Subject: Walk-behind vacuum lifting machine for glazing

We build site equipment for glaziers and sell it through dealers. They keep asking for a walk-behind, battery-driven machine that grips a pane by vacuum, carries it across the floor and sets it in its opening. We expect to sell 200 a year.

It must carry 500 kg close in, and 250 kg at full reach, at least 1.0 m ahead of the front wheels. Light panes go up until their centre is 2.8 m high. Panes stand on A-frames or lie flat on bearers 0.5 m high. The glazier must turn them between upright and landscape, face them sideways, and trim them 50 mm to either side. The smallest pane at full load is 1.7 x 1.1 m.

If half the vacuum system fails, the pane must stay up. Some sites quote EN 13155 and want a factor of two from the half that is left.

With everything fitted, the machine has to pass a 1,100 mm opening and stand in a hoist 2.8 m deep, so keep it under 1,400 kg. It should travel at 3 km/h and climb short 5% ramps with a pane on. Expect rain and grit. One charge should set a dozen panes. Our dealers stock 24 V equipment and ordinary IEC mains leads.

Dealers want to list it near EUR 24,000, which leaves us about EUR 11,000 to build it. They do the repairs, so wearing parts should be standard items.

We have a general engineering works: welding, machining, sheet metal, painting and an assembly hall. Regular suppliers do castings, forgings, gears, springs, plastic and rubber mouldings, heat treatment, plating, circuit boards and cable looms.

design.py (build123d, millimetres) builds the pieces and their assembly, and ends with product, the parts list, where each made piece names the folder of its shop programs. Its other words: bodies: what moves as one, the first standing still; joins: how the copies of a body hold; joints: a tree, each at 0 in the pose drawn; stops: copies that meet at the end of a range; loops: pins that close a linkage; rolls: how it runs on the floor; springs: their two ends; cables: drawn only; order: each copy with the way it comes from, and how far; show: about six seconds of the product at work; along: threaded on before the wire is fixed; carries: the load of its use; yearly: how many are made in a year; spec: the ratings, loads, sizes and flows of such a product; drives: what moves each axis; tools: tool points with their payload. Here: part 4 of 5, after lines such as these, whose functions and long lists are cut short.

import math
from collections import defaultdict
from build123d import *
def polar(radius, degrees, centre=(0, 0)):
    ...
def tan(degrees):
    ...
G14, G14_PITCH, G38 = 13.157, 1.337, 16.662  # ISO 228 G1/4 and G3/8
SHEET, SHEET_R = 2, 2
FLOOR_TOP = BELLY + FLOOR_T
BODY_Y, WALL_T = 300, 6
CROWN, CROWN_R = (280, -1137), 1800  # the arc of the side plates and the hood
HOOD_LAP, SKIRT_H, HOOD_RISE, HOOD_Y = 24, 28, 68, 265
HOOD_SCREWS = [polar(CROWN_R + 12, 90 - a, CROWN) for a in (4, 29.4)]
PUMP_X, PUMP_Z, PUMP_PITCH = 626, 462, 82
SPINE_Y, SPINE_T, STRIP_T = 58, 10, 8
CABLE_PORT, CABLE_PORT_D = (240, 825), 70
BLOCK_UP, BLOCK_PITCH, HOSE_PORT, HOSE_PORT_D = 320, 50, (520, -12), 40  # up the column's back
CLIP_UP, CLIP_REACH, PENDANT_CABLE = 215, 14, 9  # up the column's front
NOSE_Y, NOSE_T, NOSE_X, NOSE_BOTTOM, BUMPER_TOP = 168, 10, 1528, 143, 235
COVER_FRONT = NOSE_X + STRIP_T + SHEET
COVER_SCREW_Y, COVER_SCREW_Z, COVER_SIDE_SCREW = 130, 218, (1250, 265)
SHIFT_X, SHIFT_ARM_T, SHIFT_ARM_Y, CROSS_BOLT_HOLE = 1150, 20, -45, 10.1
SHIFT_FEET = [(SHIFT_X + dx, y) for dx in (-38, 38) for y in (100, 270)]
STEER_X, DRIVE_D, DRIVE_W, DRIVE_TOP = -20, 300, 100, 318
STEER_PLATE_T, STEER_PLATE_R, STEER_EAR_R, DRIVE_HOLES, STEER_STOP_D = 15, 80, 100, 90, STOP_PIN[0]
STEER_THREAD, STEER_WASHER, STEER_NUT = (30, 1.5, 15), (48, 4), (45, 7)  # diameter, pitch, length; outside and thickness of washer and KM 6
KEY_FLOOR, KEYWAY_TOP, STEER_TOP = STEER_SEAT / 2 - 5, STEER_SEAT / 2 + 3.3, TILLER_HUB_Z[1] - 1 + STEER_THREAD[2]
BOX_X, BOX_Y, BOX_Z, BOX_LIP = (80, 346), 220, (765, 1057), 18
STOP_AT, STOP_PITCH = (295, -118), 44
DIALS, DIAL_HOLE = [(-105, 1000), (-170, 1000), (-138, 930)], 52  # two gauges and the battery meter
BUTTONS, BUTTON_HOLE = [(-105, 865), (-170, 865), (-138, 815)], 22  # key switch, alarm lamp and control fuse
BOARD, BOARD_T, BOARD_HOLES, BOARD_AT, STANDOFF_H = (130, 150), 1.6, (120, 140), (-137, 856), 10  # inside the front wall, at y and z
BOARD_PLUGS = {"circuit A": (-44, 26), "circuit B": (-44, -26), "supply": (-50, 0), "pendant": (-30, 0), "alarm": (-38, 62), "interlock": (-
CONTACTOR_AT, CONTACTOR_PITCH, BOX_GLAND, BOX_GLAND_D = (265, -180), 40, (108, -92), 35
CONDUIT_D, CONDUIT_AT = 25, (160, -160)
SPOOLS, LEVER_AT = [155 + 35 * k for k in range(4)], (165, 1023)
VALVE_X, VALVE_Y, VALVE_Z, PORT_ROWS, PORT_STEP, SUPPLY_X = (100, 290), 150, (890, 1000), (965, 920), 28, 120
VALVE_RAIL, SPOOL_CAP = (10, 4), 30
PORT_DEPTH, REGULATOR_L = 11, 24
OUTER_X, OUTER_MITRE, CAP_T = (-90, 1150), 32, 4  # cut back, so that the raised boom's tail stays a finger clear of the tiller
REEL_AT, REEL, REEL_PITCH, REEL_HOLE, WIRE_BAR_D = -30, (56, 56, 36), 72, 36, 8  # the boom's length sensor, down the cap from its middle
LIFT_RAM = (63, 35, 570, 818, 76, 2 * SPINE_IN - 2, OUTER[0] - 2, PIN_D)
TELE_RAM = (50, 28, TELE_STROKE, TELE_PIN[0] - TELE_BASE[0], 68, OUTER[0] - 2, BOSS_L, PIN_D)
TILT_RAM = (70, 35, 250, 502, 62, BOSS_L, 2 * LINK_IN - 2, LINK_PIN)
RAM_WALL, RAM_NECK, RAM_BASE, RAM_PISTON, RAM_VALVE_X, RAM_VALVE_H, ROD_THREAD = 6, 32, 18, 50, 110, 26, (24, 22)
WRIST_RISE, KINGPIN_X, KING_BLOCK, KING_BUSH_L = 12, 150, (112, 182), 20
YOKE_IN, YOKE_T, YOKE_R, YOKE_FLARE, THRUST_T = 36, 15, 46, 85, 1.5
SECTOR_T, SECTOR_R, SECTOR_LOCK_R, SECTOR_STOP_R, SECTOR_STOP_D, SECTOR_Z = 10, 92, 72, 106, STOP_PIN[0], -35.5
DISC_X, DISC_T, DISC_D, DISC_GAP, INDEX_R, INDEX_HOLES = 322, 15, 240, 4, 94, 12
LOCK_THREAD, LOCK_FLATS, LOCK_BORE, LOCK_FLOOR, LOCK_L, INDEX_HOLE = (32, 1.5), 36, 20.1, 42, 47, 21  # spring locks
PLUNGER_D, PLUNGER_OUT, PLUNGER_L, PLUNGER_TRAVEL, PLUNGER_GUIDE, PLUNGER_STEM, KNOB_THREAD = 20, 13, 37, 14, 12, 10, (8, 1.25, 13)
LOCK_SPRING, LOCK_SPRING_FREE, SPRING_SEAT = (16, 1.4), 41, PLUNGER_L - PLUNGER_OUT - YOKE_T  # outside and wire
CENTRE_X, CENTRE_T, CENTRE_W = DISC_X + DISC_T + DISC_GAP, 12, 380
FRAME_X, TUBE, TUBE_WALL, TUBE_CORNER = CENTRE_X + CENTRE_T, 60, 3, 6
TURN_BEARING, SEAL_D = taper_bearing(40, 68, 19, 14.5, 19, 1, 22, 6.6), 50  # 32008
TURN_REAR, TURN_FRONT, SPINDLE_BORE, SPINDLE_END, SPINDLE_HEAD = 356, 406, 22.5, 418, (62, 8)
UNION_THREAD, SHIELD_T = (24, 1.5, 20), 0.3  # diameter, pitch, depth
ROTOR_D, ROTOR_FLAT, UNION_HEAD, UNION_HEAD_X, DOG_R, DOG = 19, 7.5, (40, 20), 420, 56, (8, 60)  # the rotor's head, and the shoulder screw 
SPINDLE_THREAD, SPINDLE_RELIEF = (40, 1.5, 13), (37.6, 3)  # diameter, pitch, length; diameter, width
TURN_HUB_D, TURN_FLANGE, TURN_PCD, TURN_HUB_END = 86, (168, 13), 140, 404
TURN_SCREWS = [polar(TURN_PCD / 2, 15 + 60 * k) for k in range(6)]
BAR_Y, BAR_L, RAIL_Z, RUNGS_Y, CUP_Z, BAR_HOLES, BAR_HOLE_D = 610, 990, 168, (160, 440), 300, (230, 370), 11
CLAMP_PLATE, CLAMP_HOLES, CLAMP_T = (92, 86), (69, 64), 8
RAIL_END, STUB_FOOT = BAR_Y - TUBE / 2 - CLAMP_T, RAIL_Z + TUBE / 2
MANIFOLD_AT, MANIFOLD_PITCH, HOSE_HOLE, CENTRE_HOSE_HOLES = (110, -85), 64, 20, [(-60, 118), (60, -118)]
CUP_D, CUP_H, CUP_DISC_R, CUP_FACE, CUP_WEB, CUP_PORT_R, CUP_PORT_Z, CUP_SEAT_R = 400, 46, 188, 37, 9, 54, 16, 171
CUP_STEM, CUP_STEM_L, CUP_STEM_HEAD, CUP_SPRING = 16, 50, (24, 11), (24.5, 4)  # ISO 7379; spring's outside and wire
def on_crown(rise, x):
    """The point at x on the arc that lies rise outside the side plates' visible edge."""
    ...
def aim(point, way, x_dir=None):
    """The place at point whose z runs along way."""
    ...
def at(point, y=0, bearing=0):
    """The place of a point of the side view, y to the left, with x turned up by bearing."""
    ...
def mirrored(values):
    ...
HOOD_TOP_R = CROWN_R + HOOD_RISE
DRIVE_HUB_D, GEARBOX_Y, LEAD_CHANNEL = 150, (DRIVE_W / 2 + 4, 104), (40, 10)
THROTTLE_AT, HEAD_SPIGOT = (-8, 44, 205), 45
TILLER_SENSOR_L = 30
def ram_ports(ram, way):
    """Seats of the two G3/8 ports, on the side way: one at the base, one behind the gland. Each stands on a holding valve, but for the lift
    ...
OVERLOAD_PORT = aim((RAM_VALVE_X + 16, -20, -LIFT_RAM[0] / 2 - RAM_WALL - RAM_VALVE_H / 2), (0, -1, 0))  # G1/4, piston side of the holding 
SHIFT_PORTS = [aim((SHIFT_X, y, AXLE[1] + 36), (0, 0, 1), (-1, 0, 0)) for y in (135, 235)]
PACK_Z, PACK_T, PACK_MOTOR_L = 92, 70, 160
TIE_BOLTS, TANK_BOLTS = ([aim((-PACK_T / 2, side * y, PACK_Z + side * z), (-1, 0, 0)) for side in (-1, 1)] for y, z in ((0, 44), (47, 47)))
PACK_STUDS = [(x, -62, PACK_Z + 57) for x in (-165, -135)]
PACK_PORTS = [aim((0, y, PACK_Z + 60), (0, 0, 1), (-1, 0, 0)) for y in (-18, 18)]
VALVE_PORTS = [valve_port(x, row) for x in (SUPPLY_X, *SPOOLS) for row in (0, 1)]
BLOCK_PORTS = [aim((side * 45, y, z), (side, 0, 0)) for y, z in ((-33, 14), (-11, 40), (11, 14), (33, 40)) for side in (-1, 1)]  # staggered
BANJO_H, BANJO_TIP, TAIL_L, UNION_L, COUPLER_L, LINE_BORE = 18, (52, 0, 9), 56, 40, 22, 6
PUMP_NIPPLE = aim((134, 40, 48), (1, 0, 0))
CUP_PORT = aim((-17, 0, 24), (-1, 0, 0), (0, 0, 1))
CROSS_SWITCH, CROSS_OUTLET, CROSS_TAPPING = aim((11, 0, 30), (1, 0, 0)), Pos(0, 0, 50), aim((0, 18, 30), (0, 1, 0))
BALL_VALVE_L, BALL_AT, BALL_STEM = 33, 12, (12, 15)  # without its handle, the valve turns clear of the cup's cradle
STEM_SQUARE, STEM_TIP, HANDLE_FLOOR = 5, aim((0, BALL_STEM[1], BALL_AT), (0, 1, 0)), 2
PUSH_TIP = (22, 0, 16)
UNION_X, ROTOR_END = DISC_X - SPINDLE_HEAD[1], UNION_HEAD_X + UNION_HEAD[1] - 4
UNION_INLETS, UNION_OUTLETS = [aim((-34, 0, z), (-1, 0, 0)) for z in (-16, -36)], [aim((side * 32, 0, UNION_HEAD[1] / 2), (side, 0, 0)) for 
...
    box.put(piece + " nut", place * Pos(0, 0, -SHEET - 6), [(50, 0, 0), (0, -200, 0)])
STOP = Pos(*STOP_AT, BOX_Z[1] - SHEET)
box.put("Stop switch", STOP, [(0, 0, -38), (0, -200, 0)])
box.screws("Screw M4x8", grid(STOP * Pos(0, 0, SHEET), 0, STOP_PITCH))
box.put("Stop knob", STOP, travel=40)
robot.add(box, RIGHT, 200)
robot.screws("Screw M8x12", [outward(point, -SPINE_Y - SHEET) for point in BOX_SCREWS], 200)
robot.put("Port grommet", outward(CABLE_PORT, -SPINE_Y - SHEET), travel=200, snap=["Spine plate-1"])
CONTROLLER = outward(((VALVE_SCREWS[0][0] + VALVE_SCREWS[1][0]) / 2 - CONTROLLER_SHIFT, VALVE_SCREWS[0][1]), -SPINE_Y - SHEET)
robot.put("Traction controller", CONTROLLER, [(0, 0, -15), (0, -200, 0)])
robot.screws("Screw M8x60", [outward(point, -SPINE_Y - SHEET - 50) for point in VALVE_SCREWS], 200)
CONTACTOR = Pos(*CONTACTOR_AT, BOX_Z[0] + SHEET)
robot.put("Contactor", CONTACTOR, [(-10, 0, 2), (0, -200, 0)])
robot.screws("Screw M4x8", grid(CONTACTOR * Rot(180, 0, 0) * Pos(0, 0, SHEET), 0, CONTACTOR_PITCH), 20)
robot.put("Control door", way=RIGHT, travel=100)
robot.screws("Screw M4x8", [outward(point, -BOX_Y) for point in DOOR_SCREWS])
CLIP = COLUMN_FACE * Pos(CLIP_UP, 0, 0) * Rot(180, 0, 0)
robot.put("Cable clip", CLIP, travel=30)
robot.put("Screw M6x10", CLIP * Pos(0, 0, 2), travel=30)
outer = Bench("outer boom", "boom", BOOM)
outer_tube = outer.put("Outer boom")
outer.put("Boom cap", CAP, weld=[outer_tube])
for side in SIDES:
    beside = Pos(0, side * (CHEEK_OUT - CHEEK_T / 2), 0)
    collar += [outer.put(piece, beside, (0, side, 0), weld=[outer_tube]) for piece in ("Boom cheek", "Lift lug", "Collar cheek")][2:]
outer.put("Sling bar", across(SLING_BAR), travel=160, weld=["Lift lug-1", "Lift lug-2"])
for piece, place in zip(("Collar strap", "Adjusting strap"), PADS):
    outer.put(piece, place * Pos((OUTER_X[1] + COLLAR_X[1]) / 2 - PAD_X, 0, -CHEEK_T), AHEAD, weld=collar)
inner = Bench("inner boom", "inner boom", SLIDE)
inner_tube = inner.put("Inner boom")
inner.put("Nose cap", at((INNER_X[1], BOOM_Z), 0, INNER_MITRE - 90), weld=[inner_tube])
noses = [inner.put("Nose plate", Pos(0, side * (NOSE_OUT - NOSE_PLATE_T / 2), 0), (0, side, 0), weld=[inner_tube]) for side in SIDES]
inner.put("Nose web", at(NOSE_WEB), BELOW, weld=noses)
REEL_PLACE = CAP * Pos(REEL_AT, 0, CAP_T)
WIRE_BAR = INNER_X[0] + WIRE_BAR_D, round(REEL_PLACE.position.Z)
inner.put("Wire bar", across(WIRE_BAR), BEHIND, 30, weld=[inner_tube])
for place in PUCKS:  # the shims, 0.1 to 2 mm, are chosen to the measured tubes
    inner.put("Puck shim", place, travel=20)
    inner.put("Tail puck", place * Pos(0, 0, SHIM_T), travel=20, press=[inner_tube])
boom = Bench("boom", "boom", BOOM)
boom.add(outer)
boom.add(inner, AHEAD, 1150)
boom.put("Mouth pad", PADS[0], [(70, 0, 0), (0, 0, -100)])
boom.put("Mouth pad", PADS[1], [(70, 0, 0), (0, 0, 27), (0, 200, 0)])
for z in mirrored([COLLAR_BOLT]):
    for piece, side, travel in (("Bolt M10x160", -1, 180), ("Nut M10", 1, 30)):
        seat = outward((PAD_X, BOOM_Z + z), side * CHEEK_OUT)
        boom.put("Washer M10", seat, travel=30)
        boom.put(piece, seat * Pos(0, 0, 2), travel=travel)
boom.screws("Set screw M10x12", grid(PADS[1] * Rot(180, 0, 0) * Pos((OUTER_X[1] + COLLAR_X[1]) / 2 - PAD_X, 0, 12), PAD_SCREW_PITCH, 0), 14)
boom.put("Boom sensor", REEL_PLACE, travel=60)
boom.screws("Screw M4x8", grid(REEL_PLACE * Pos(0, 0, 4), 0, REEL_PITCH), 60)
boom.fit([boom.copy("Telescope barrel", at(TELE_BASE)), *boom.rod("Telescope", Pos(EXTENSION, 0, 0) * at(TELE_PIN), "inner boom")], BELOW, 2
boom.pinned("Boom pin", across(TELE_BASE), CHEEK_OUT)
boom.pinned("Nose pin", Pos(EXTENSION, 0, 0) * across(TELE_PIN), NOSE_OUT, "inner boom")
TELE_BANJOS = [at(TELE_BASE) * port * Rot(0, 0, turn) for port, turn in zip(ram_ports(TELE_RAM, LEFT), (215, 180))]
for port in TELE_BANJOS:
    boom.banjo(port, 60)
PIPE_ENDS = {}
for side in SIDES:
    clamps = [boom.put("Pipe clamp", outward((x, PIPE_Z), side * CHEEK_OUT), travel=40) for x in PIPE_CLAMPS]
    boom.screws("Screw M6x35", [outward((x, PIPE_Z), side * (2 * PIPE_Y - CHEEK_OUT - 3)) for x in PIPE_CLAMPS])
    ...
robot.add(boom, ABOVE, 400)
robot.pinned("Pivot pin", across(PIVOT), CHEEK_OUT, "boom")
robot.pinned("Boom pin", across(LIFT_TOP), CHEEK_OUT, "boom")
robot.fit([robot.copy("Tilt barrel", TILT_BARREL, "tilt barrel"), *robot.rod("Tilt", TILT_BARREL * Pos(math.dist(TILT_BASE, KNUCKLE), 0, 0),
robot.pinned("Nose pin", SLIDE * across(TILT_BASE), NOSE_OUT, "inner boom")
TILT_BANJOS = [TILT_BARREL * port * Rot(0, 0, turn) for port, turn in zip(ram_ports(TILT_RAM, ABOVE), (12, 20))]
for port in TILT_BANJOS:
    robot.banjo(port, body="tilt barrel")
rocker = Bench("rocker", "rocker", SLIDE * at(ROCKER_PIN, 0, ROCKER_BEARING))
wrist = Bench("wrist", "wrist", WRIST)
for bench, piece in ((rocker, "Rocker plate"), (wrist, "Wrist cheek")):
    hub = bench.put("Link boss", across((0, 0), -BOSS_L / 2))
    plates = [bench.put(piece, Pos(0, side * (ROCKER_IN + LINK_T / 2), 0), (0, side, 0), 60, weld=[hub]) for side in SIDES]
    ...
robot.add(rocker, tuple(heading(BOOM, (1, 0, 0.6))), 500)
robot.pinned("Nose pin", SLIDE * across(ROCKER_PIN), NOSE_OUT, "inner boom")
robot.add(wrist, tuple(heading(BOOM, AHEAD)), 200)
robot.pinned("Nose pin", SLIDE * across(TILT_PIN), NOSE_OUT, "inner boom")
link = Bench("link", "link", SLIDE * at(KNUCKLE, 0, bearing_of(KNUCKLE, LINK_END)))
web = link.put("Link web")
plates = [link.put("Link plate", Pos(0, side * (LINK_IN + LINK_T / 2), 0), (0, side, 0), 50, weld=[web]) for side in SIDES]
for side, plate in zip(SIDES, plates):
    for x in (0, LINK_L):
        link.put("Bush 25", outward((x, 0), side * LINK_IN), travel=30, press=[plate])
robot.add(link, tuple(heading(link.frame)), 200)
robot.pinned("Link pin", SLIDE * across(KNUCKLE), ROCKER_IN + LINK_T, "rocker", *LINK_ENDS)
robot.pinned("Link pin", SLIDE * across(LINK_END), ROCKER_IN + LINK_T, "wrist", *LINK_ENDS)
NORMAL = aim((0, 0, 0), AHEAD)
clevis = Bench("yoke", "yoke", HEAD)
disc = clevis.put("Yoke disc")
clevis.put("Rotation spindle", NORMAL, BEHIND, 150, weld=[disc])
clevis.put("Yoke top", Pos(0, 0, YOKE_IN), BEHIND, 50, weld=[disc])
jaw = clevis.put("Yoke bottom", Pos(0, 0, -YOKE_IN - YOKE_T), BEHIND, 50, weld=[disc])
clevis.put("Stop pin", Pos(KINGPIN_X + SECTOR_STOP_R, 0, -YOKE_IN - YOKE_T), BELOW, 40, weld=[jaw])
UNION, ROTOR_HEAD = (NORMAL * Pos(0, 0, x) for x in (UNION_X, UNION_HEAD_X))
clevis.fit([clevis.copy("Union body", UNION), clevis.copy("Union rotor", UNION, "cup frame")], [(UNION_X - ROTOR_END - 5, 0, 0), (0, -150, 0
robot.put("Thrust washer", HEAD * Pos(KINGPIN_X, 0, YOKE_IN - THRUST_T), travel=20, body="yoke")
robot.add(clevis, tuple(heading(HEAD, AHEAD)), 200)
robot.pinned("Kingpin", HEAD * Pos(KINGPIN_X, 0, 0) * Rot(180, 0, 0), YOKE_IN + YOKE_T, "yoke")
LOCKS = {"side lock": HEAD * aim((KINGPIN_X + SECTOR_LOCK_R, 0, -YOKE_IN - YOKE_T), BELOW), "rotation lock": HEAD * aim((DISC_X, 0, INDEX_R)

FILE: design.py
for name, place in LOCKS.items():
    lock = Bench(name, "yoke", place)
    lock.put("Lock barrel")
    lock.put("Lock spring", Pos(0, 0, SPRING_SEAT), BELOW, 60)
    lock.put("Lock plunger", HERE, BELOW, 80, body=name)
    lock.put("Ball knob", Pos(0, 0, LOCK_L), travel=20, body=name)
    robot.add(lock, tuple(heading(place)), 40)

# Cup frame
TUBE_X = FRAME_X + TUBE / 2
ladder = Bench("ladder", "cup frame", HEAD)
rails = [ladder.put("Rail", across((TUBE_X, -RAIL_Z)))]
rungs = [ladder.put("Rung", Pos(TUBE_X, y, 0), travel=100, weld=rails) for y in mirrored(RUNGS_Y)]
rails.append(ladder.put("Rail", across((TUBE_X, RAIL_Z)), ABOVE, 100, weld=rungs))
ladder.put("Centre plate", way=BEHIND, travel=100, weld=rails + rungs[:2])
for rail, turn in zip(rails, (180, 0)):
    ladder.put("Cup stub", Pos(TUBE_X, 0, 0) * Rot(turn, 0, 0), travel=100, weld=[rail])
ends = {side: [ladder.put("Rail end", Pos(TUBE_X, side * (RAIL_END + CLAMP_T / 2), z), (0, side, 0), 50, weld=[rail]) for rail, z in zip(rails, mirrored([RAIL_Z]))] for side in SIDES}
for rung, y in zip(rungs, mirrored(RUNGS_Y)):
    for side in SIDES:
        ladder.put("Rung grommet", aim((TUBE_X, y + side * TUBE / 2, 0), (0, side, 0)), travel=20, snap=[rung])
for point in CENTRE_HOSE_HOLES:
    ladder.put("Plate grommet", aim((FRAME_X, *point), AHEAD), travel=30, snap=["Centre plate-1"])
rotation_hub = ladder.put("Rotation hub", NORMAL, travel=100)
ladder.screws("Screw M12x25", [NORMAL * Pos(*point, FRAME_X + TURN_FLANGE[1]) for point in TURN_SCREWS])
for way, x in ((BEHIND, TURN_REAR + TURN_BEARING[2]), (AHEAD, TURN_FRONT - TURN_BEARING[2])):
    seat = aim((x, 0, 0), way)
    rings = ladder.fit([ladder.copy("Rotation bearing cup", seat), ladder.copy("Rotation bearing cone", seat, "yoke")], way, 60)
    JOINS += [[rings[0], rotation_hub, "press"], [rings[1], "Rotation spindle-1", "press"]]
ladder.put("Rotation seal", aim((CENTRE_X + 11, 0, 0), BEHIND), travel=30, press=[rotation_hub])
MANIFOLDS = [aim((FRAME_X, side * MANIFOLD_AT[0], MANIFOLD_AT[1]), AHEAD) for side in SIDES]
for place in MANIFOLDS:
    ladder.put("Manifold", place, travel=80)
    ladder.screws("Screw M4x30", grid(place * Pos(0, 0, 20), 0, MANIFOLD_PITCH))
for side in SIDES:
    bar = ladder.put("Cup bar", Pos(TUBE_X, side * BAR_Y, 0), (0, side, 0), 100)
    for z, end in zip(mirrored([RAIL_Z]), ends[side]):
        ladder.put("Clamp plate", Pos(TUBE_X, side * (BAR_Y + (TUBE + CLAMP_T) / 2), z), (0, side, 0), 50)
        ladder.screws("Bolt M8x80", grid(outward((TUBE_X, z), side * (BAR_Y + TUBE / 2 + CLAMP_T)), *CLAMP_HOLES))
CUP_ELBOWS = {}
for y in (-BAR_Y, 0, BAR_Y):
    for z in mirrored([CUP_Z]):
        inboard = 1 if (y or z) < 0 else -1
        seat = aim((FRAME_X + TUBE, y, z), AHEAD, (0, inboard, 0))
        cup = Bench(f"cup {len(CUP_ELBOWS) + 1}", "cup frame", HEAD * seat)
        casting = cup.put("Cup disc")
        for piece in ("Cup lip", "Cup tread"):
            cup.put(piece, travel=30, glue=[casting])
        valve = aim((CUP_PORT_R, 0, CUP_PORT_Z), BELOW, LEFT)
        cup.put("Ball valve", valve, travel=50)
        cup.put("Ball valve handle", valve, AHEAD, 30)  # through the window, once the valve is tight
        cup.put("Screw M3x6", valve * STEM_TIP * Pos(0, 0, HANDLE_FLOOR), travel=20)
        elbow = valve * Pos(0, 0, BALL_VALVE_L) * Rot(0, 0, 90 + math.copysign(90, z * inboard))
        cup.put("Push-in elbow", elbow, travel=30)
        CUP_ELBOWS[y, z] = HEAD * seat * elbow
        ladder.add(cup, AHEAD, 100)
        # The spring lets a cup rise 3 mm off its bar to share the load; that travel is not listed as a joint
        ladder.put("Cup guide", seat * Rot(180, 0, 0) * Pos(0, 0, TUBE_WALL), travel=80)
        ladder.put("Cup spring", seat * Pos(0, 0, -CUP_STEM_L), BEHIND, 80)
        ladder.put("Cup screw", seat * Rot(180, 0, 0) * Pos(0, 0, CUP_STEM_L), travel=100)
robot.add(ladder, tuple(heading(HEAD, AHEAD)), 150)
robot.put("Bearing shield", HEAD * NORMAL * Pos(0, 0, TURN_FRONT), travel=40, body="yoke")
robot.put("Bearing nut", HEAD * NORMAL * Pos(0, 0, TURN_FRONT + SHIELD_T), travel=40, body="yoke")
robot.put("Union head", HEAD * ROTOR_HEAD, travel=40, body="cup frame")
robot.put("Screw M4x8", HEAD * ROTOR_HEAD * Pos(0, 0, UNION_HEAD[1]), travel=20, body="cup frame")
robot.put("Shoulder screw 8x60", HEAD * NORMAL * Pos(0, DOG_R, FRAME_X + TURN_FLANGE[1] + DOG[1]), travel=80, body="cup frame")

# Covers, TIG welded and ground
hood = Bench("hood")
hood_top = hood.put("Hood top")
hood_front = hood.put("Hood front", way=AHEAD, travel=50, weld=[hood_top])
for side, name in zip(SIDES, SIDE_NAMES):
    shoulder = hood.put("Hood shoulder " + name, way=(0, side, 0.5), travel=80, weld=[hood_top])
    hood.put("Hood skirt", Pos(0, side * (BODY_Y + SHEET / 2), 0), (0, side, 0), 50, weld=[shoulder, hood_front])
robot.add(hood, (1, 0, 0.2), 1000)
for side in SIDES:
    robot.screws("Screw M6x10", [outward(point, side * (BODY_Y + SHEET)) for point in HOOD_SCREWS], 20)
cover = Bench("axle cover")
cover_top = cover.put("Cover top")
for side in SIDES:
    cover.put("Cover side", Pos(0, side * (NOSE_Y + SHEET / 2), 0), (0, side, 0), 50, weld=[cover_top])
robot.add(cover, ABOVE, 250)
robot.screws("Screw M6x10", [aim((COVER_FRONT, y, COVER_SCREW_Z), AHEAD) for y in mirrored([COVER_SCREW_Y])], 20)
for side in SIDES:
    robot.put("Screw M6x10", outward(COVER_SIDE_SCREW, side * (NOSE_Y + SHEET)), travel=20)
PENDANT_PLACE = at(on_crown(HOOD_RISE, PENDANT_AT[0]), PENDANT_AT[1], -math.degrees(math.asin((PENDANT_AT[0] - CROWN[0]) / HOOD_TOP_R)))
robot.put("Pendant", PENDANT_PLACE, travel=100, rests=[hood_top])


GREEN, BLACK, ZINC = "#5fbb3e paint", "#1d1e22 paint", "zinc steel"
S235, S355, DC01, CRMO = "mild steel S235", "structural steel S355", "steel DC01", "alloy steel 42CrMo4"
MADE = [
    (S235, GREEN, "Floor, Side plate, Rear wall, Weight ledge, Cross wall, Deck, Sole, Tail plate, Column back, Column front, Bumper, Pack shelf, Battery tray, Clevis back, Clevis web, Leg stop, "
                  "Leg sleeve, Castor pad, Boom cap, Rail, Rung, Cup stub, Cup bar, Rail end, Clamp plate"),
    (S355, GREEN, "Front wall, Front rib, Leg, Clevis plate, Spine plate, Pivot boss, Axle boss, Steering housing, Nose cheek, Outer boom, Boom cheek, Lift lug, Collar cheek, Collar strap, "
                  "Adjusting strap, Link boss, Rocker plate, Link plate, Link web, Sling bar, Stop pin, Wrist cheek, King block, Sector, Yoke top, Yoke bottom, Yoke disc, Rotation spindle, Rotation hub, Centre plate"),
    (S235, BLACK, "Weight plate, Battery strap, Tank shell, Tank base, Tank lid, Tiller tube, Wire bar"),
    (S355, BLACK, "Inner boom, Nose plate, Nose web, Shift sleeve, Shift arm, Shift gusset, Steering plate, Tiller hub, Tiller ear, Stop boss, Tiller knee"),
    (CRMO, BLACK, "Steering spindle"),
    (S355, "#7d8388 paint", "Wheel hub, Hub star"),
    (DC01, "#23262e paint", "Hood top, Hood skirt, Hood shoulder left, Hood shoulder right, Hood front, Cover top, Cover side"),
    (DC01, BLACK, "Control wrap, Control roof, Control base, Control door, Valve wrap, Valve roof, Valve rail"),
    (S235, ZINC, "End washer, Link washer, Eye spacer, Wheel spacer, Boom pipe, Steering washer"),
    (S355, "ground steel", "Steering spacer"),
    ("free-cutting steel 11SMnPb30", ZINC, "Cup guide"),
    ("steel C45", ZINC, "Weight rod, Lock barrel"),
    (CRMO, ZINC, "Lock plunger"),
    (CRMO, "chrome", "Axle, Pivot pin, Boom pin, Nose pin, Keel pin, Kingpin, Link pin"),
    ("acetal (POM)", "black plastic", "Mouth pad, Tail puck"),
    ("aluminium A356", "aluminium", "Cup disc"),
    ("rubber NBR", "#e2dfe2 rubber", "Cup lip"),
    ("rubber NBR", "#b4b4ba rubber", "Cup tread"),
    ("spring steel", ZINC, "Cup spring, Lock spring"),
    ("FR4", "green plastic", "Vacuum board"),
    (S235, BLACK, "Nose cap"),
]
pieces = {name: {"folder": name.lower().replace(" ", "_"), "material": material, "finish": finish} for material, finish, names in MADE for name in names.split(", ")}


def thread(male, d, pitch, place, length):
    """A thread from place down its z."""
    return {"male": male, "d": d, "pitch": pitch, "from": spot(place), "to": spot(place, (0, 0, -length))}


def buy(name, material, *parts):
    """One bought unit; each part is (piece, finish, grams, threads...)."""
    for piece, finish, grams, *threads in parts:
        pieces[piece] = {"bought": name, "material": material, "finish": finish, "grams": grams, **({"threads": threads} if threads else {})}


def oil_ports(places, size=G38, depth=PORT_DEPTH):
    return [thread(False, size, G14_PITCH, place, depth) for place in places]


pieces["Rotation spindle"]["threads"] = [thread(True, *SPINDLE_THREAD[:2], Pos(0, 0, SPINDLE_END), SPINDLE_THREAD[2]),
                                         thread(False, *UNION_THREAD[:2], aim((0, 0, UNION_X), BELOW), UNION_THREAD[2])]
pieces["Steering spindle"]["threads"] = [thread(True, *STEER_THREAD[:2], Pos(0, 0, STEER_TOP), STEER_THREAD[2])]
pieces["Lock barrel"]["threads"] = [thread(True, *LOCK_THREAD, HERE, YOKE_T)]
pieces["Yoke bottom"]["threads"] = [thread(False, *LOCK_THREAD, Pos(KINGPIN_X + SECTOR_LOCK_R, 0, YOKE_T), YOKE_T)]
pieces["Yoke disc"]["threads"] = [thread(False, *LOCK_THREAD, aim((DISC_X, 0, INDEX_R), BEHIND), DISC_T)]
G14_STUD = thread(True, G14, G14_PITCH, HERE, 8)
for name, standard in {
        "Screw M10x25 countersunk": "ISO10642 M10x25", "Screw M6x16 countersunk": "ISO10642 M6x16", "Screw M3x6": "ISO7380 M3x6", "Screw M4x8": "ISO7380 M4x8", "Screw M4x30": "ISO4762 M4x30",
        "Screw M6x10": "ISO7380 M6x10", "Screw M6x35": "ISO4762 M6x35", "Screw M8x12": "ISO7380 M8x12", "Screw M8x16": "ISO7380 M8x16", "Screw M8x60": "ISO4762 M8x60",
        "Screw M8x100": "ISO4762 M8x100", "Screw M10x25": "ISO4762 M10x25", "Screw M12x25": "ISO4762 M12x25", "Bolt M8x50": "ISO4017 M8x50", "Bolt M8x80": "ISO4017 M8x80", "Bolt M10x90": "ISO4017 M10x90",
        "Bolt M10x160": "ISO4017 M10x160", "Bolt M12x20": "ISO4017 M12x20", "Nut M6": "ISO7040 M6", "Nut M8": "ISO7040 M8", "Nut M10": "ISO7040 M10", "Nut M16": "ISO7040 M16",
        "Washer M10": "ISO7089 M10", "Clinch nut": "CLINCH M4", "Screw M6x80": "ISO4762 M6x80", "Standoff": "STANDOFF M3x10", "Set screw M10x12": "ISO4026 M10x12"}.items():
    pieces[name] = {"bought": standard, "finish": ZINC}
for piece, d, length, screw, pitch, reach, grams in (("Shoulder screw 8x45", 8, 45, 6, 1, 11, 25), ("Shoulder screw 8x70", 8, 70, 6, 1, 11, 35), ("Shoulder screw 12x70", 12, 70, 10, 1.5, 16, 85),
                                                     ("Shoulder screw 8x60", *DOG, 6, 1, 11, 31), ("Cup screw", CUP_STEM, CUP_STEM_L, 12, 1.75, 18, 130)):
    buy(f"shoulder screw ISO 7379 {d} x {length}, M{screw}", "hardened steel", (piece, ZINC, grams, thread(True, screw, pitch, Pos(0, 0, -length), reach)))
for piece, size, grams in (("Bush 25", "25 x 28 x 15", 14), ("Bush 30x20", "30 x 34 x 20", 30), ("Bush 30x30", "30 x 34 x 30", 45), ("Bush 40", "40 x 44 x 40", 80), ("Bush 50", "50 x 55 x 40", 125)):
    buy("wrapped composite bush " + size, "mild steel strip with sintered bronze and PTFE lining", (piece, "tin-plated steel", grams))
buy("composite thrust washer 30 x 54 x 1.5", "mild steel strip with sintered bronze and PTFE lining", ("Thrust washer", "bronze", 18))
buy("parallel key DIN 6885 A 12 x 8 x 32", "steel C45", ("Key", "steel", 22))
buy("clevis pin ISO 2341 B 20 x 100, with cross hole", "hardened steel", ("Leg pin", GREEN, 265))
buy("R-clip 4 mm, for 16 to 20 mm pin, DIN11024, zinc-plated", "spring steel", ("R-clip", ZINC, 18))
pieces["R-clip"]["flexible"] = True
buy("detent pin 12 x 82 with pull ring and lanyard, stainless, 50 N to draw", "stainless steel 304", ("Lock pin", "stainless steel", 95))
buy("bearing lock nut KM8, M40 x 1.5, self-locking", "steel", ("Bearing nut", "blackened steel", 85, thread(False, 40, 1.5, Pos(0, 0, 9), 9)))
buy("bearing lock nut KM6, M30 x 1.5, self-locking", "steel", ("Steering nut", "blackened steel", 43, thread(False, *STEER_THREAD[:2], Pos(0, 0, STEER_NUT[1]), STEER_NUT[1])))
buy("taper roller bearing 32009, 45 x 75 x 20", "bearing steel 100Cr6", ("Steering bearing cup", "ground steel", 115), ("Steering bearing cone", "ground steel", 225))
buy("taper roller bearing 32008, 40 x 68 x 19", "bearing steel 100Cr6", ("Rotation bearing cup", "ground steel", 90), ("Rotation bearing cone", "ground steel", 180))
buy("sealed ball bearing 6207-2RS, 35 x 72 x 17", "bearing steel 100Cr6", ("Wheel bearing outer", "ground steel", 185), ("Wheel bearing inner", "ground steel", 105))
buy("rotary shaft seal 55 x 75 x 8, type A, nbr", "rubber", ("Steering seal", "black rubber", 37))
buy("rotary shaft seal 50 x 68 x 8, type A, nbr", "rubber", ("Rotation seal", "black rubber", 30))
buy("Nilos ring for a 32008", "steel", ("Bearing shield", ZINC, 7))
buy("Nilos ring for a 32009", "steel", ("Steering shield", ZINC, 8))
buy("inductive proximity switch M12 x 1, 30 long, 4 mm, 24 V, normally open", "brass", ("Tiller sensor", "black plastic", 18, thread(True, 12, 1, Pos(0, 0, TILLER_SENSOR_L), TILLER_SENSOR_L)),
    ("Sensor nut", "blackened steel", 4, thread(False, 12, 1, Pos(0, 0, 4), 4)))
buy("nylon washer 13 x 24 x 2", "PA6", ("Tiller washer", "white plastic", 1))
buy("shim ring 25 x 35 x 1, steel, DIN 988", "steel", ("Puck shim", "steel", 4))
buy("ball knob DIN 319 C32, M8, black", "bakelite", ("Ball knob", "black plastic", 23, thread(False, *KNOB_THREAD[:2], Rot(180, 0, 0), 15)))
buy("two-passage low-torque rotary union for vacuum, M24 x 1.5, long stem, head with torque arm, tube 8", "aluminium",
    ("Union body", "aluminium", 190, thread(True, *UNION_THREAD[:2], Pos(0, 0, 16), 16)), ("Union rotor", "steel", 290, thread(False, 4, 0.7, Pos(0, 0, ROTOR_END - UNION_X), 8)),
    ("Union head", "aluminium", 80))
buy("solid tyre 15 x 4-8 on a five-bolt steel rim, 950 kg", "rubber", ("Tyre", "#3a3a3c rubber", 10500), ("Rim", "#7d8388 paint", 4200))
pieces["Rim"]["material"] = "steel"
buy("drive wheel unit, brushless motor 24 V 1.2 kW with Hall sensors, 30:1, spring brake 16 Nm, 300 x 100 tyre", "steel",
    ("Drive gearbox", BLACK, 15000, *[thread(False, 10, 1.5, place, 12) for place in grid(Pos(0, 0, DRIVE_TOP), DRIVE_HOLES, DRIVE_HOLES)]), ("Drive cover", "aluminium", 120),
    ("Drive motor", BLACK, 8500), ("Drive brake", BLACK, 1500), ("Drive rim", "#6c7076 paint", 7000), ("Drive tyre", "#26272b rubber", 3600))
pieces["Drive tyre"]["material"] = "rubber"
buy("black swivel castor, plate 100 x 85, orange polyurethane tyre 100 x 40 on an aluminium hub, 400 kg", "steel", ("Castor plate", ZINC, 380), ("Castor fork", BLACK, 560), ("Castor hub", "aluminium", 330),
    ("Castor tyre", "#f09a2a plastic", 210))
buy("tiller head 24 V with throttle, belly button, horn and creep buttons", "PA6-GF30", ("Tiller head", "#70747a plastic", 950), ("Tiller grip", "black plastic", 280),
    ("Tiller grip left", "black plastic", 280), ("Belly button", "#8e2230 plastic", 50),
    ("Throttle wheel", "#e8b040 plastic", 30), ("Head buttons", "#e8b040 plastic", 6), ("Horn button", "#e8b040 plastic", 12))
buy("gas spring with eyes 8/18, stroke 55, length 195, 700 N", "steel", ("Gas spring tube", BLACK, 85), ("Gas spring rod", "chrome", 45))
for name, ram, way, barrel, rod, eye in (("Lift", LIFT_RAM, BELOW, 10500, 6100, 1400), ("Telescope", TELE_RAM, LEFT, 11800, 4800, 1000), ("Tilt", TILT_RAM, ABOVE, 9100, 4100, 500)):
    buy(f"hydraulic cylinder {ram[0]}/{ram[1]} x {ram[2]}, bushed cross-tube eyes, a counterbalance valve on {'the base port' if ram is LIFT_RAM else 'each port'}, 200 bar", "steel",
        (name + " barrel", BLACK, barrel, *oil_ports(ram_ports(ram, way))),
        (name + " rod", "chrome", rod, thread(True, ROD_THREAD[0], 2, aim((2 - ram[4], 0, 0), BEHIND), ROD_THREAD[1])),
        (name + " rod eye", BLACK, eye, thread(False, ROD_THREAD[0], 2, aim((2 - ram[4], 0, 0), BEHIND), ROD_THREAD[1] + 1)))
pieces["Lift barrel"]["threads"] += oil_ports([OVERLOAD_PORT], G14)
buy("pressure transducer G1/4, 250 bar, 24 V, 0.5 to 4.5 V", "steel", ("Pressure sensor", ZINC, 110, G14_STUD))

buy("draw-wire length and angle sensor, 1000 mm, 24 V, CAN", "PA6-GF30", ("Boom sensor", "black plastic", 240))
buy("hydraulic cylinder 40/22 x 150, foot mounted, 200 bar", "steel",
    ("Shift barrel", BLACK, 3200, *oil_ports(SHIFT_PORTS, G14), *[thread(False, 10, 1.5, aim((x, y, FLOOR_TOP), BELOW), 22) for x, y in SHIFT_FEET]),
    ("Shift rod", "chrome", 950, thread(True, 16, 2, Pos(0, 0, 2 - SHIFT_ARM_T), 22)))
buy("hydraulic power unit, DC motor 24 V 2.2 kW, gear pump 2.1 ml, relief 180 bar, 3 L tank, starting contactor", "steel",
    ("Pack block", "aluminium", 3600, *oil_ports(PACK_PORTS), *[thread(False, 6, 1, place, 14) for place in TIE_BOLTS]),
    ("Pack motor", BLACK, 8500), ("Pack tank", "white plastic", 3900, *[thread(False, 6, 1, place * Pos(0, 0, -PACK_T), 12) for place in TANK_BOLTS]))
buy("motor through bolt M6 x 160, socket head", "steel", ("Motor bolt", ZINC, 38, thread(True, 6, 1, Pos(0, 0, -136), 24)))
# The lever valve is ordered with port reliefs on the side shift's spool: 100 bar to the cylinder's base, 140 bar to its gland
buy("four-spool lever valve, 8 L/min metering spools, spring centred, inlet compensator, dump valve 24 V, eight microswitches", "cast iron",
    ("Lever valve", BLACK, 9900, *oil_ports(VALVE_PORTS, depth=PORT_DEPTH + REGULATOR_L + 2)), ("Valve lever", ZINC, 65), ("Lever knob", "black plastic", 15))
buy("pressure-compensated flow regulator insert G3/8, set from 1 to 8 L/min, free on return", "steel", ("Flow regulator", "steel", 28, thread(True, G38, G14_PITCH, HERE, REGULATOR_L)))
buy("four-line solenoid lock valve block 24 V", "steel", ("Lock block", BLACK, 3400, *oil_ports(BLOCK_PORTS, G14)))
buy("hydraulic hose banjo G3/8 with ferrule, DN6", "steel", ("Hose banjo", ZINC, 75))
buy("banjo bolt G3/8, DIN 7643", "steel", ("Banjo bolt", ZINC, 48, thread(True, G38, G14_PITCH, Pos(0, 0, -BANJO_H), PORT_DEPTH - 1)))
buy("hydraulic hose tail G1/4 with ferrule, DN6", "steel", ("Hose tail", ZINC, 60, thread(True, G14, G14_PITCH, HERE, 10)))
buy("cutting-ring union 12L with hose ferrule, DN6", "steel", ("Pipe union", ZINC, 70))
buy("compression coupler, pipe 12 to tube 8", "brass", ("Pipe coupler", "nickel", 30))
buy("twin pipe clamp DIN 3015, 12 mm", "PP", ("Pipe clamp", "#d4d8d8 plastic", 45))
buy("diaphragm vacuum pump 24 V 60 W, 35 L/min, -85 kPa, on rubber mounts", "aluminium",
    ("Vacuum pump", "aluminium", 1600, *[thread(False, 8, 1.25, place * Rot(180, 0, 0), 13) for place in grid(HERE, PUMP_PITCH, 0)]))
buy("vacuum check valve G1/4 with filter", "brass", ("Check valve", "brass", 60, G14_STUD))
buy("adjustable vacuum switch G1/4, change-over contact, 24 V", "brass", ("Vacuum switch", "grey plastic", 80, G14_STUD))
buy("3/2 latching solenoid valve G1/4, two coils 24 V 5 W, stays as it is when unpowered", "aluminium",
    ("Release valve", "black plastic", 180, G14_STUD, thread(False, G14, G14_PITCH, CUP_PORT, 9)))
buy("cross fitting G1/4, male and female, tubes 8 and 4", "brass", ("Line cross", "nickel", 70, G14_STUD, thread(False, G14, G14_PITCH, CROSS_SWITCH, 9)))
buy("mini ball valve G1/4, male to female, T handle", "brass", ("Ball valve", "nickel", 62, G14_STUD, thread(False, G14, G14_PITCH, Pos(0, 0, BALL_VALVE_L), 9), thread(False, 3, 0.5, STEM_TIP, 6)),
    ("Ball valve handle", "#c8322e paint", 7))
buy("push-in elbow G1/4, tube 8", "brass", ("Push-in elbow", "nickel", 20, G14_STUD))
buy("push-in manifold, four ways, tube 8", "PBT-GF30", ("Manifold", "#c8ccc8 plastic", 55))
buy("sealed lead-acid battery 12 V 120 Ah, M8 terminals", "ABS", ("Battery", "#303236 plastic", 33500))
buy("self-adhesive EPDM foam strip 40 x 6", "foam", ("Battery foam", "black rubber", 10))
buy("self-adhesive EPDM foam strip 10 x 3", "foam", ("Tray liner", "black rubber", 4))
buy("rubber-lined P-clip, 9 mm, M6", "steel", ("Cable clip", ZINC, 6))
buy("battery charger 24 V 18 A, sealed, fused C14 inlet, earthed case", "aluminium", ("Charger", "aluminium", 2000))
buy("fuse holder with 200 A, 25 A and two 10 A fuses", "bakelite", ("Main fuse", "black plastic", 220))
buy("programmable brushless traction controller 24 V 120 A, with brake and valve outputs, analogue inputs and CAN", "aluminium", ("Traction controller", "black plastic", 900))
buy("main contactor 24 V 200 A", "bakelite", ("Contactor", "black plastic", 550, *[thread(False, 4, 0.7, place * Rot(180, 0, 0), 9) for place in grid(HERE, 0, CONTACTOR_PITCH)]))
buy("emergency stop battery disconnect 250 A, mushroom head", "PA6",
    ("Stop switch", "black plastic", 380, *[thread(False, 4, 0.7, place, 10) for place in grid(HERE, 0, STOP_PITCH)], thread(True, 6, 1, Pos(0, 0, 32), 12)),
    ("Stop knob", "#d63a22 plastic", 40, thread(False, 6, 1, Pos(0, 0, 34), 14)))
for piece, name, hole, finish, grams in (("Vacuum gauge", "panel vacuum gauge 52, -1 to 0 bar", DIAL_HOLE, "chrome", 110), ("Battery meter", "battery meter 52, 24 V", DIAL_HOLE, "black plastic", 80),
                                         ("Key switch", "key switch 22 mm, 24 V 10 A", BUTTON_HOLE, "chrome", 70), ("Alarm lamp", "flashing buzzer lamp 22 mm, 6 to 30 V", BUTTON_HOLE, "red plastic", 25),
                                         ("Control fuse", "panel fuse holder 22 mm with a 10 A fuse", BUTTON_HOLE, "black plastic", 25)):
    buy(name, "PA6", (piece, finish, grams, thread(True, hole, 1.5, HERE, 14)), (piece + " nut", "black plastic", 8, thread(False, hole, 1.5, Pos(0, 0, 6), 6)))
GROMMETS = {"Box grommet": (BOX_GLAND_D, CONDUIT_D + 3, SHEET), "Port grommet": (CABLE_PORT_D, 62, SPINE_T + SHEET), "Column grommet": (HOSE_PORT_D, 32, STRIP_T),
            "Rung grommet": (HOSE_HOLE, 15, TUBE_WALL), "Plate grommet": (HOSE_HOLE, 15, CENTRE_T)}
for piece, (hole, bore, wall) in GROMMETS.items():
    buy(f"push-in rubber grommet for a {hole} mm hole, {hole} x {bore}, {wall} mm panel", "rubber", (piece, "black rubber", round(hole * (wall + 6) / 70)))
    pieces[piece]["flexible"] = True
buy("push-button pendant, four shrouded double-pole buttons, 24 V", "ABS", ("Pendant", "#f0603a plastic", 380))


# Hoses and cables

FRAMES = {"frame": HERE, "lift barrel": HERE, "boom": BOOM, "inner boom": SLIDE, "tilt barrel": SLIDE, "wrist": HEAD, "yoke": HEAD, "cup frame": HEAD, "steering": STEER, "tiller": STEER}
OIL, AIR, RED, BLUE, SHEATH = "#151517 rubber", "#dcdcd8 plastic", "red plastic", "blue plastic", "black rubber"
WIDEST_BEND, COIL_R, COIL_TURNS, COIL_Y, PLUG_PIN = 220, 25, 15, -112, 8
CUP_COIL, CUP_COIL_TURNS = [(322, 535, 212), (296, 509, 144), (305, 505, 70)], 8
CONDUIT, LEAD_RING, LEAD_BEND = [(*CONDUIT_AT, BOX_Z[0] + 10), (*CONDUIT_AT, 685), (85, -38, 690), (STEER_X, 0, 690), (STEER_X, 0, STEER_TOP + 2)], 6, 25


def laid(*way):
    """The points of a line that sweeps round corners in the widest bends that fit. A name sets the body, and the frame of the corners that follow; an end is (terminal, straight lead)."""
    body, corners = "frame", []
    for item in way:
        if isinstance(item, str):
            body = item
        elif isinstance(item[0], Location):
            corners += [(body, Vector(spot(item[0], (0, 0, z)))) for z in ((item[1], 0) if corners else (0, item[1]))]
        else:
            corners.append((body, Vector(spot(FRAMES[body], item))))
    legs = [b - a for (_, a), (_, b) in zip(corners, corners[1:])]
    cuts = [0, *(tan(a.get_angle(b) / 2) + 1e-6 for a, b in zip(legs, legs[1:])), 0]
    points = [(*corners[0], legs[0])]
    for k, (body, corner) in enumerate(corners[1:-1], 1):
        come, go = legs[k - 1].normalized(), legs[k].normalized()
        cut = cuts[k] * min(WIDEST_BEND, legs[k - 1].length / (cuts[k - 1] + cuts[k]), legs[k].length / (cuts[k] + cuts[k + 1]))
        middle = corner + (go - come) * (cut / 2 / (1 + (come + go).length / 2))
        for neighbour, point, along in ((k - 1, corner - come * cut, come), (k, middle, come + go), (k + 1, corner + go * cut, go)):
            if corners[neighbour][0] == body and min((point - other).length for other in (points[-1][1], corners[-1][1])) > 3:
                points.append((body, point, along))
    return [[body, [round(v, 2) for v in point], [round(v, 4) for v in along.normalized()]] for body, point, along in (*points, (*corners[-1], legs[-1]))]


def cable(d, finish, *way):
    return {"d": d, "finish": finish, "through": laid(*way)}


def coil(frame, sag, turns, bodies):
    """The points of polyurethane tube that is coiled about a sagging line; each half moves with one of the bodies."""
    axis, steps, points = Edge.make_three_point_arc(*sag), 4 * turns, []
    for k in range(steps + 1):
        centre, along = axis @ (k / steps), axis % (k / steps)
        out = (Vector(LEFT) - along * along.Y).normalized().rotate(Axis((0, 0, 0), along), 90 * k)
        points.append([bodies[k >= steps / 2], spot(frame, centre + out * COIL_R), heading(frame, (along.cross(out) + along * 0.2).normalized())])
    return points


def boom_coil(start, sag, *onward):
    """From a pipe on the boom, and on to the wrist."""
    turns = coil(BOOM, [(x, COIL_Y, z) for x, z in sag], COIL_TURNS, ("boom", "inner boom"))
    return {"d": 8, "finish": AIR, "through": [["boom", spot(start), heading(start)], *turns, *laid(*onward)]}


def cup_coil(y, z, *onward):
    """From an outer cup, behind the rail, and on to a manifold."""
    start, sag = CUP[y, z], [(back, math.copysign(aside, y), math.copysign(up, z)) for back, aside, up in CUP_COIL]
    return {"d": 8, "finish": AIR, "through": [["cup frame", spot(start), heading(start)], *coil(HEAD, sag, CUP_COIL_TURNS, 2 * ["cup frame"]), *laid("cup frame", *onward)]}


def motor_lead(k):
    """The corners of one of the motor's leads: beside the others through the conduit, down the hollow spindle, where it twists with the steering, and out along the channel."""
    line, offset, corners = [Vector(corner) for corner in (*CONDUIT, (STEER_X, 0, 0))], Vector(*polar(LEAD_RING, 90 * k + 32)), []
    for before, corner, after in zip([line[0] + ABOVE, *line], line, line[1:]):
        come, go = (corner - before).normalized(), (after - corner).normalized()
        shift = offset - come * offset.dot(come + go) / come.dot(come + go)
        corners.append(tuple(corner + shift))
        offset = shift - go * shift.dot(go)
    (x, y, _), channel = offset, DRIVE_TOP - LEAD_CHANNEL[1] / 2
    return [*corners, "steering", (x, y, channel + LEAD_BEND + 2), (x, y, channel), (2.3 * x, y - LEAD_BEND - 2, channel), (2.3 * x, -GEARBOX_Y[0], channel)]


def lugs(place, studs, way=ABOVE):
    return [place * aim(stud, way) for stud in studs]


def tips(places, tip=BANJO_TIP):
    return [place * aim(tip, AHEAD) for place in places]


VALVE, PUMP_OIL, LIFT_OIL, TILT_OIL = map(tips, (VALVE_PORTS, PACK_BANJOS, LIFT_BANJOS, TILT_BANJOS))
TELE_OIL = tips(BOOM * place for place in TELE_BANJOS)
SHIFT_OIL, LOCK_IN, LOCK_OUT = ([place * Pos(0, 0, TAIL_L) for place in places] for places in (SHIFT_PORTS, BLOCK_TAILS[::2], BLOCK_TAILS[1::2]))
OIL_PIPE, AIR_PIPE = ([[BOOM * end * Pos(0, 0, length) for end in PIPE_ENDS[side, k]] for k in (0, 1)] for side, length in ((1, UNION_L), (-1, COUPLER_L)))
SWITCHES, CHECKS, COILS = ([tank * port * Pos(0, 0, z) for tank in TANKS] for port, z in zip(TANK_PORTS, (56, 42, 74)))
OUTLETS, TAPPINGS, CUP_SWITCHES = ([tank * CROSS * place for tank in TANKS] for place in (CROSS_OUTLET, CROSS_TAPPING, CROSS_SWITCH * Pos(0, 0, 56)))
NIPPLES, PUMP_LEADS = ([pump * place for pump in PUMPS] for place in (PUMP_NIPPLE, aim((-50, 0, 46), BEHIND)))
WAYS = [lugs(HEAD * place, MANIFOLD_PORTS) for place in MANIFOLDS]
CUP = dict(zip(CUP_ELBOWS, tips(CUP_ELBOWS.values(), PUSH_TIP)))
(MINUS, RIGHT_PLUS), (LEFT_MINUS, PLUS) = (lugs(battery, POSTS) for battery in BATTERIES)
FUSE, CHARGER_OUT = lugs(WALL_UNITS[1], FUSE_STUDS), lugs(WALL_UNITS[0], [(-CHARGER[0] / 2, y, 30) for y in (-10, 10)], BEHIND)
STOP_LUGS, MAIN, PACK_LUGS = lugs(STOP, STOP_STUDS, BELOW), lugs(CONTACTOR, CONTACTOR_STUDS), lugs(PACK, PACK_STUDS)
POWER, SIGNAL = lugs(CONTROLLER, CONTROLLER_STUDS), lugs(CONTROLLER, CONTROLLER_PLUGS)
PLUG = {name: BOARD_PLACE * Pos(*point, BOARD_T + PLUG_PIN) for name, point in BOARD_PLUGS.items()}
GAUGE_A, GAUGE_B, METER, KEY_SWITCH, LAMP, CONTROL_FUSE = (place * aim((0, 0, -depth), BELOW) for place, depth in zip(PANEL, (36, 36, 36, 40, 40, 40)))
KEY_IN, KEY_OUT, FUSE_IN, FUSE_OUT = (place * Pos(x, 0, 0) for place in (KEY_SWITCH, CONTROL_FUSE) for x in (-5, 5))
ROTARY_IN, ROTARY_OUT = [HEAD * UNION * port for port in UNION_INLETS], [HEAD * ROTOR_HEAD * port for port in UNION_OUTLETS]
OVERLOAD_LEAD, THROUGH_CLIP = OVERLOAD * Pos(0, 0, 56), [spot(CLIP, (x, CLIP_REACH, PENDANT_CABLE / 2 + 2)) for x in (-70, -8, 8, 40)]
MOTOR_LEADS = lugs(STEER * MOTOR, [(12, 78, z) for z in (9, 19, 29, 39)], BEHIND)
MAIN_COIL, PACK_COIL = CONTACTOR * aim((-25, -18, 40), BEHIND), PACK * aim((-178, -72, PACK_Z + 30), BEHIND)
TILLER_LEAD, PENDANT_LEAD = STEER * GRIP * aim((13, 0, -HEAD_SPIGOT), BELOW), PENDANT_PLACE * aim((0, PENDANT[1] / 2 + 36, PENDANT[2] / 2), LEFT)
SENSOR_LEAD, REEL_LEAD = SENSOR * Pos(0, 0, TILLER_SENSOR_L), BOOM * REEL_PLACE * aim((-REEL[0] / 2, -12, REEL[2] / 2), BEHIND)
LEVER_SWITCHES, BLOCK_COILS = aim((SPOOLS[0], VALVE_Y - 25, VALVE_Z[0] - SPOOL_CAP), BELOW), BLOCK * aim((0, -24, 92), ABOVE)

# Supply rails, all 24 V from two 12 V 120 Ah batteries in series (charger: 18 A on 4 mm2 cores, through a 25 A fuse):
#   power, 200 A fuse, 25 mm2: fuse - emergency stop - main contactor - traction controller (120 A peak) and pump motor (130 A, through its starting contactor);
#   control, 10 A, 1.5 mm2: emergency stop - control fuse - key switch - controller's logic, and from it contactor coils, brake, dump and lock valves, sensors and meter;
#   vacuum A and vacuum B, a 10 A fuse and 2.5 mm2 each, straight to their halves of the vacuum board: neither stop nor key takes a pump or the alarm away;
#   alarm, 50 mA: from either vacuum rail, or from the 9 V block on the board when both are lost.
# Controller: drive motor (three 16 mm2 cores); Hall sensors and spring brake (8-core); tiller head (10-core); tiller sensor (3-core), without whose signal, the tiller
#   upright or flat, the drive is cut and the brake on; lever valve (12-core: a switch for each of the eight moves, and the dump valve); lock valves (5-core);
#   pressure transducer (3-core); boom length and angle (4-core); vacuum-good loop, both contactor coils and the meter (2-core each).
# The controller works the load out from pressure, length and angle, as if the pane stood upright. It starts the pump and shuts the dump valve only while every lever that is thrown is allowed.
#   Over 110% of the chart (500 kg drawn in, falling to 250 kg drawn out) it allows only drawing in, and lowering once drawn in or below the level;
#   with a pane on and either circuit's vacuum bad, it allows no lifting or reaching out.
# Vacuum board, for each circuit: pump (2.5 A, by a relay, 2-core); tank switch, which runs the pump from -65 to -70 kPa; cup switch, behind the valve, which is closed
#   beyond -60 kPa (2-core each); latching valve (grip and release coils, 0.2 A, 4-core). Gripping arms the alarm, which sounds until both cup switches are closed.
# Pendant (10-core, five for each circuit): a release coil has its plus through one button and its minus through the other, so no single bridge or stuck button
#   vents a circuit, and a cord that is crushed through blows its own 1 A fuses while the pumps run on. Released, the valves vent the cups and shut the tanks, and the pumps stop.
# Lugs, terminal boots, the plugs' halves, the conduit's corrugation and the ties that bundle the runs are not drawn
CABLES = [
    # Oil, DN6: lift, side shift, pressure and return
    cable(13, OIL, (VALVE[9], 60), (322, 168, 700), (470, 100, 650), (660, 72, 570), "lift barrel", (LIFT_OIL[0], 130)),
    cable(13, OIL, (VALVE[8], 80), (318, 189, 712), (469, 113, 659), (659, 77, 603), "lift barrel", (LIFT_OIL[1], 228)),
    cable(13, OIL, (VALVE[7], 70), (295, 168, 680), (470, 140, 630), (700, 112, 500), (1000, 110, 470), (SHIFT_OIL[0], 150)),
    cable(13, OIL, (VALVE[6], 90), (297, 202, 696), (470, 154, 650), (702, 124, 523), (1041, 129, 531), (1100, 165, 462), (SHIFT_OIL[1], 98)),
    cable(13, OIL, (VALVE[0], 120), (227, 223, 682), (469, 186, 635), (670, 177, 547), (PUMP_OIL[1], 150)),
    cable(13, OIL, (VALVE[1], 90), (212, 213, 653), (471, 173, 616), (692, 86, 476), (PUMP_OIL[0], 101)),
    # to the lock block, over the pivot to the telescope and the left pipes, and in a loop under the nose to the tilt cylinder
    cable(13, OIL, (VALVE[3], 70), (214, 152, 643), (LOCK_IN[3], 101)),
    cable(13, OIL, (VALVE[2], 112), (174, 147, 611), (LOCK_IN[2], 151)),
    cable(13, OIL, (VALVE[5], 100), (208, 167, 572), (LOCK_IN[1], 161)),
    cable(13, OIL, (VALVE[4], 136), (180, 160, 560), (LOCK_IN[0], 215)),
    cable(13, OIL, (LOCK_OUT[3], 47), (-2, 95, 1098), "boom", (0, 175, 200), (TELE_OIL[0], 10)),
    cable(13, OIL, (LOCK_OUT[2], 55), (-25, 90, 1100), "boom", (-90, 118, 160), (330, 100, 110), (620, 86, 70), (TELE_OIL[1], 200)),
    cable(13, OIL, (LOCK_OUT[1], 50), (-44, 68, 1091), "boom", (OIL_PIPE[0][0], 183)),
    cable(13, OIL, (LOCK_OUT[0], 40), (-65, 50, 1070), "boom", (OIL_PIPE[1][0], 215)),
    cable(13, OIL, "boom", (OIL_PIPE[0][1], 130), "inner boom", (1320, 86, -120), (1475, 86, -140), (1535, 86, 40), (1340, 86, 190), (1275, 84, 400), "tilt barrel", (TILT_OIL[1], 50)),
    cable(13, OIL, "boom", (OIL_PIPE[1][1], 140), "inner boom", (1320, 101, -117), (1474, 100, -139), (1534, 100, 40), (1331, 104, 185), (1220, 102, 420), "tilt barrel", (TILT_OIL[0], 130)),
    # Power
    cable(10, RED, (RIGHT_PLUS, 123), (LEFT_MINUS, 123)),
    cable(10, RED, (PLUS, 98), (FUSE[0], 68)),
    cable(10, RED, (FUSE[1], 48), (536, 86, 551), (463, 24, 465), (347, 6, 527), (257, 17, 835), (259, -164, 834), (STOP_LUGS[0], 58)),
    cable(10, RED, (STOP_LUGS[1], 44), (MAIN[0], 78)),
    cable(10, RED, (MAIN[1], 27), (POWER[4], 64)),
    cable(10, RED, (MAIN[1], 30), (178, -174, 890), (200, -135, 818), (270, -3, 821), (345, -31, 523), (496, -6, 478), (583, -61, 503), (PACK_LUGS[0], 52)),
    cable(10, BLUE, (MINUS, 123), (PACK_LUGS[1], 83)),
    cable(10, BLUE, (MINUS, 16), (521, -60, 515), (460, -33, 460), (291, -31, 500), (218, -26, 829), (207, -124, 835), (143, -171, 852), (POWER[0], 44)),
    cable(5, RED, (CHARGER_OUT[0], 23), (543, -149, 394), (549, -83, 473), (529, -29, 501), (522, 43, 521), (537, 121, 544), (FUSE[4], 58)),
    cable(5, BLUE, (CHARGER_OUT[1], 33), (553, -184, 377), (573, -173, 422), (MINUS, 48)),
    # Drive motor, with its Hall sensors and brake, in a conduit to the steering axis; tiller head and sensor
    cable(CONDUIT_D, SHEATH, *CONDUIT),
    cable(8, SHEATH, (POWER[1], 66), (160, -158, 807), *motor_lead(2), (4, -95, 301), (-19, -85, 264), (MOTOR_LEADS[0], 33)),
    cable(8, SHEATH, (POWER[2], 69), (198, -188, 860), *motor_lead(3), (16, -110, 293), (-48, -86, 260), (MOTOR_LEADS[2], 13)),
    cable(8, SHEATH, (POWER[3], 51), (168, -158, 810), *motor_lead(0), (13, -126, 307), (-22, -121, 261), (MOTOR_LEADS[3], 37)),
    cable(6, SHEATH, (SIGNAL[4], 60), (166, -142, 854), *motor_lead(1), (-13, -76, 306), (-37, -90, 263), (MOTOR_LEADS[1], 37)),
    cable(7, SHEATH, (SIGNAL[1], 43), (131, -149, 899), (125, -100, 829), (105, -98, 788), (103, -101, 725), (43, -34, 726), "steering", (-14, -5, 720), "tiller", (-79, 3, 754),
          (TILLER_LEAD, 443)),
    cable(4, SHEATH, (SIGNAL[10], 20), (132, -125, 879), (122, -103, 841), (94, -87, 805), (123, -85, 722), (37, -20, 740), "steering", (4, 24, 732), (-21, 69, 697), (SENSOR_LEAD, 20)),
    # Control
    cable(4, RED, (STOP_LUGS[1], 25), (250, -205, 940), (175, -200, 860), (FUSE_IN, 22)),
    cable(4, RED, (FUSE_OUT, 22), (KEY_IN, 25)),
    cable(4, RED, (KEY_OUT, 19), (128, -129, 893), (SIGNAL[9], 16)),
    cable(8, SHEATH, (SIGNAL[2], 37), (146, -149, 876), (129, -100, 819), (115, -94, 792), (114, -100, 705), (58, -40, 745), (73, 81, 731), (LEVER_SWITCHES, 92)),
    cable(6, SHEATH, (SIGNAL[3], 27), (187, -135, 891), (142, -96, 822), (116, -87, 786), (113, -86, 729), (42, -70, 753), (BLOCK_COILS, 29)),
    cable(4, SHEATH, (SIGNAL[0], 22), (140, -150, 950), (METER, 19)),
    cable(4, SHEATH, (SIGNAL[11], 20), (264, -134, 868), (PLUG["interlock"], 40)),
    cable(4, SHEATH, (SIGNAL[5], 65), (195, -198, 878), (MAIN_COIL, 22)),
    cable(4, SHEATH, (SIGNAL[6], 38), (229, -137, 857), (232, -19, 819), (321, -7, 517), (480, -29, 505), (562, -58, 495), (PACK_COIL, 38)),
    cable(4, SHEATH, (SIGNAL[7], 17), (269, -137, 880), (250, -106, 846), (221, -6, 822), (348, -11, 533), (500, -48, 504), (554, -82, 507), (669, -94, 470), "lift barrel",
          (OVERLOAD_LEAD, 17)),
    cable(5, SHEATH, (SIGNAL[8], 18), (240, -151, 892), (222, -86, 844), (238, -4, 849), (175, -14, 1043), (107, -20, 1056), (35, -16, 1052), (-24, -24, 1129), "boom", (REEL_LEAD, 50)),
    cable(1, "steel", "boom", tuple(spot(REEL_PLACE, (0, 0, -CAP_T))), (0, 0, WIRE_BAR[1]), "inner boom", (WIRE_BAR[0] - WIRE_BAR_D / 2, 0, WIRE_BAR[1])),  # the length sensor's wire
    # Vacuum board
    cable(4, RED, (FUSE[2], 29), (559, 117, 602), (513, 36, 445), (348, 26, 527), (274, 15, 809), (259, -90, 829), (PLUG["supply"], 28)),
    cable(4, RED, (FUSE[3], 38), (616, 124, 570), (501, 28, 437), (362, 29, 542), (256, 33, 806), (258, -102, 827), (PLUG["supply"], 35)),
    cable(4, BLUE, (POWER[0], 19), (171, -138, 874), (260, -82, 877), (PLUG["supply"], 25)),
    cable(4, BLUE, (POWER[0], 19), (176, -139, 870), (270, -111, 841), (PLUG["supply"], 24)),
    cable(4, SHEATH, (PLUG["alarm"], 25), (285, -187, 897), (189, -216, 877), (LAMP, 25)),
    cable(6, SHEATH, (PLUG["circuit A"], 60), (235, -91, 844), (211, -18, 830), (304, -13, 474), (471, -10, 445), (529, -46, 488), (526, -149, 464), (PUMP_LEADS[0], 36)),
    cable(4, SHEATH, (PLUG["circuit A"], 46), (237, -84, 846), (237, 0, 822), (344, 5, 500), (503, -17, 469), (564, -87, 519), (702, -170, 474), (976, -190, 484), (SWITCHES[0], 44)),
    cable(4, SHEATH, (PLUG["circuit A"], 46), (250, -99, 846), (238, -13, 823), (337, -24, 494), (507, -35, 490), (572, -89, 526), (707, -179, 483), (900, -225, 511),
          (CUP_SWITCHES[0], 26)),
    cable(5, SHEATH, (PLUG["circuit A"], 29), (252, -107, 845), (230, -30, 811), (359, -36, 511), (486, -30, 509), (569, -83, 538), (706, -173, 498), (940, -205, 499), (COILS[0], 31)),
    cable(6, SHEATH, (PLUG["circuit B"], 74), (236, -81, 807), (210, 36, 826), (314, 6, 471), (470, 16, 426), (513, 45, 508), (522, 153, 481), (PUMP_LEADS[1], 40)),
    cable(4, SHEATH, (PLUG["circuit B"], 47), (236, -75, 805), (229, 2, 800), (342, -3, 489), (491, 20, 485), (534, 84, 515), (701, 166, 477), (992, 197, 488), (SWITCHES[1], 47)),
    cable(4, SHEATH, (PLUG["circuit B"], 33), (250, -86, 799), (235, 20, 805), (337, 22, 491), (484, 18, 470), (569, 77, 517), (698, 162, 476), (900, 169, 506), (CUP_SWITCHES[1], 27)),
    cable(5, SHEATH, (PLUG["circuit B"], 30), (259, -78, 812), (219, -7, 840), (344, 37, 502), (494, 33, 500), (564, 75, 522), (703, 167, 489), (938, 199, 500), (COILS[1], 30)),
    cable(PENDANT_CABLE, SHEATH, (PLUG["pendant"], 80), (242, 22, 833), (345, -6, 517), (420, -8, 525), *THROUGH_CLIP, (388, -5, 843), (495, 82, 776), (543, 189, 747), (426, 134, 751),
          (PENDANT_LEAD, 89)),
    # Vacuum: pump to tank, and from behind each release valve to its gauge and to the right pipes
    cable(8, AIR, (NIPPLES[0], 88), (900, -188, 492), (CHECKS[0], 73)),
    cable(8, AIR, (NIPPLES[1], 90), (CHECKS[1], 73)),
    cable(4, AIR, (TAPPINGS[0], 20), (729, -175, 435), (552, -77, 484), (492, -25, 434), (249, 37, 453), (228, -21, 849), (205, -134, 846), (178, -172, 981), (GAUGE_A, 31)),
    cable(8, AIR, (OUTLETS[0], 52), (729, -187, 402), (562, -73, 483), (490, -21, 414), (280, -32, 448), (192, -32, 695), (153, -15, 1055), (39, -22, 1042), (14, -94, 1143),
          "boom", (AIR_PIPE[0][0], 188)),
    cable(4, AIR, (TAPPINGS[1], 18), (725, 170, 425), (566, 82, 494), (493, 34, 449), (326, 45, 502), (273, 33, 836), (250, -137, 848), (174, -190, 1005), (GAUGE_B, 26)),
    cable(8, AIR, (OUTLETS[1], 60), (719, 185, 400), (550, 85, 485), (491, 13, 416), (276, 21, 441), (192, 36, 703), (152, -3, 1067), (35, -4, 1038), (-4, -90, 1139),
          "boom", (AIR_PIPE[1][0], 205)),
    # Coiled tubes to the rotary union, and from its head to the manifolds
    boom_coil(AIR_PIPE[1][1], [(1345, 205), (1600, 55), (1835, -5)], "wrist", (77, -122, -41), "yoke", (186, -129, -15), (ROTARY_IN[1], 82)),
    boom_coil(AIR_PIPE[0][1], [(1310, 160), (1560, -5), (1820, -62)], "wrist", (74, -118, -89), "yoke", (193, -136, -24), (ROTARY_IN[0], 102)),
    cable(8, AIR, "cup frame", (ROTARY_OUT[0], 41), (439, -106, -6), (WAYS[0][3], 52)),
    cable(8, AIR, "cup frame", (ROTARY_OUT[1], 31), (424, 104, 9), (WAYS[1][3], 35)),
    # Each circuit holds a triangle of cups
    cup_coil(-BAR_Y, CUP_Z, (362, -518, 31), (383, -530, 0), (383, -74, 0), (408, -82, -42), (WAYS[0][2], 50)),
    cup_coil(BAR_Y, -CUP_Z, (335, 532, -5), (383, 534, -1), (384, 88, 0), (420, 81, -35), (WAYS[1][2], 42)),
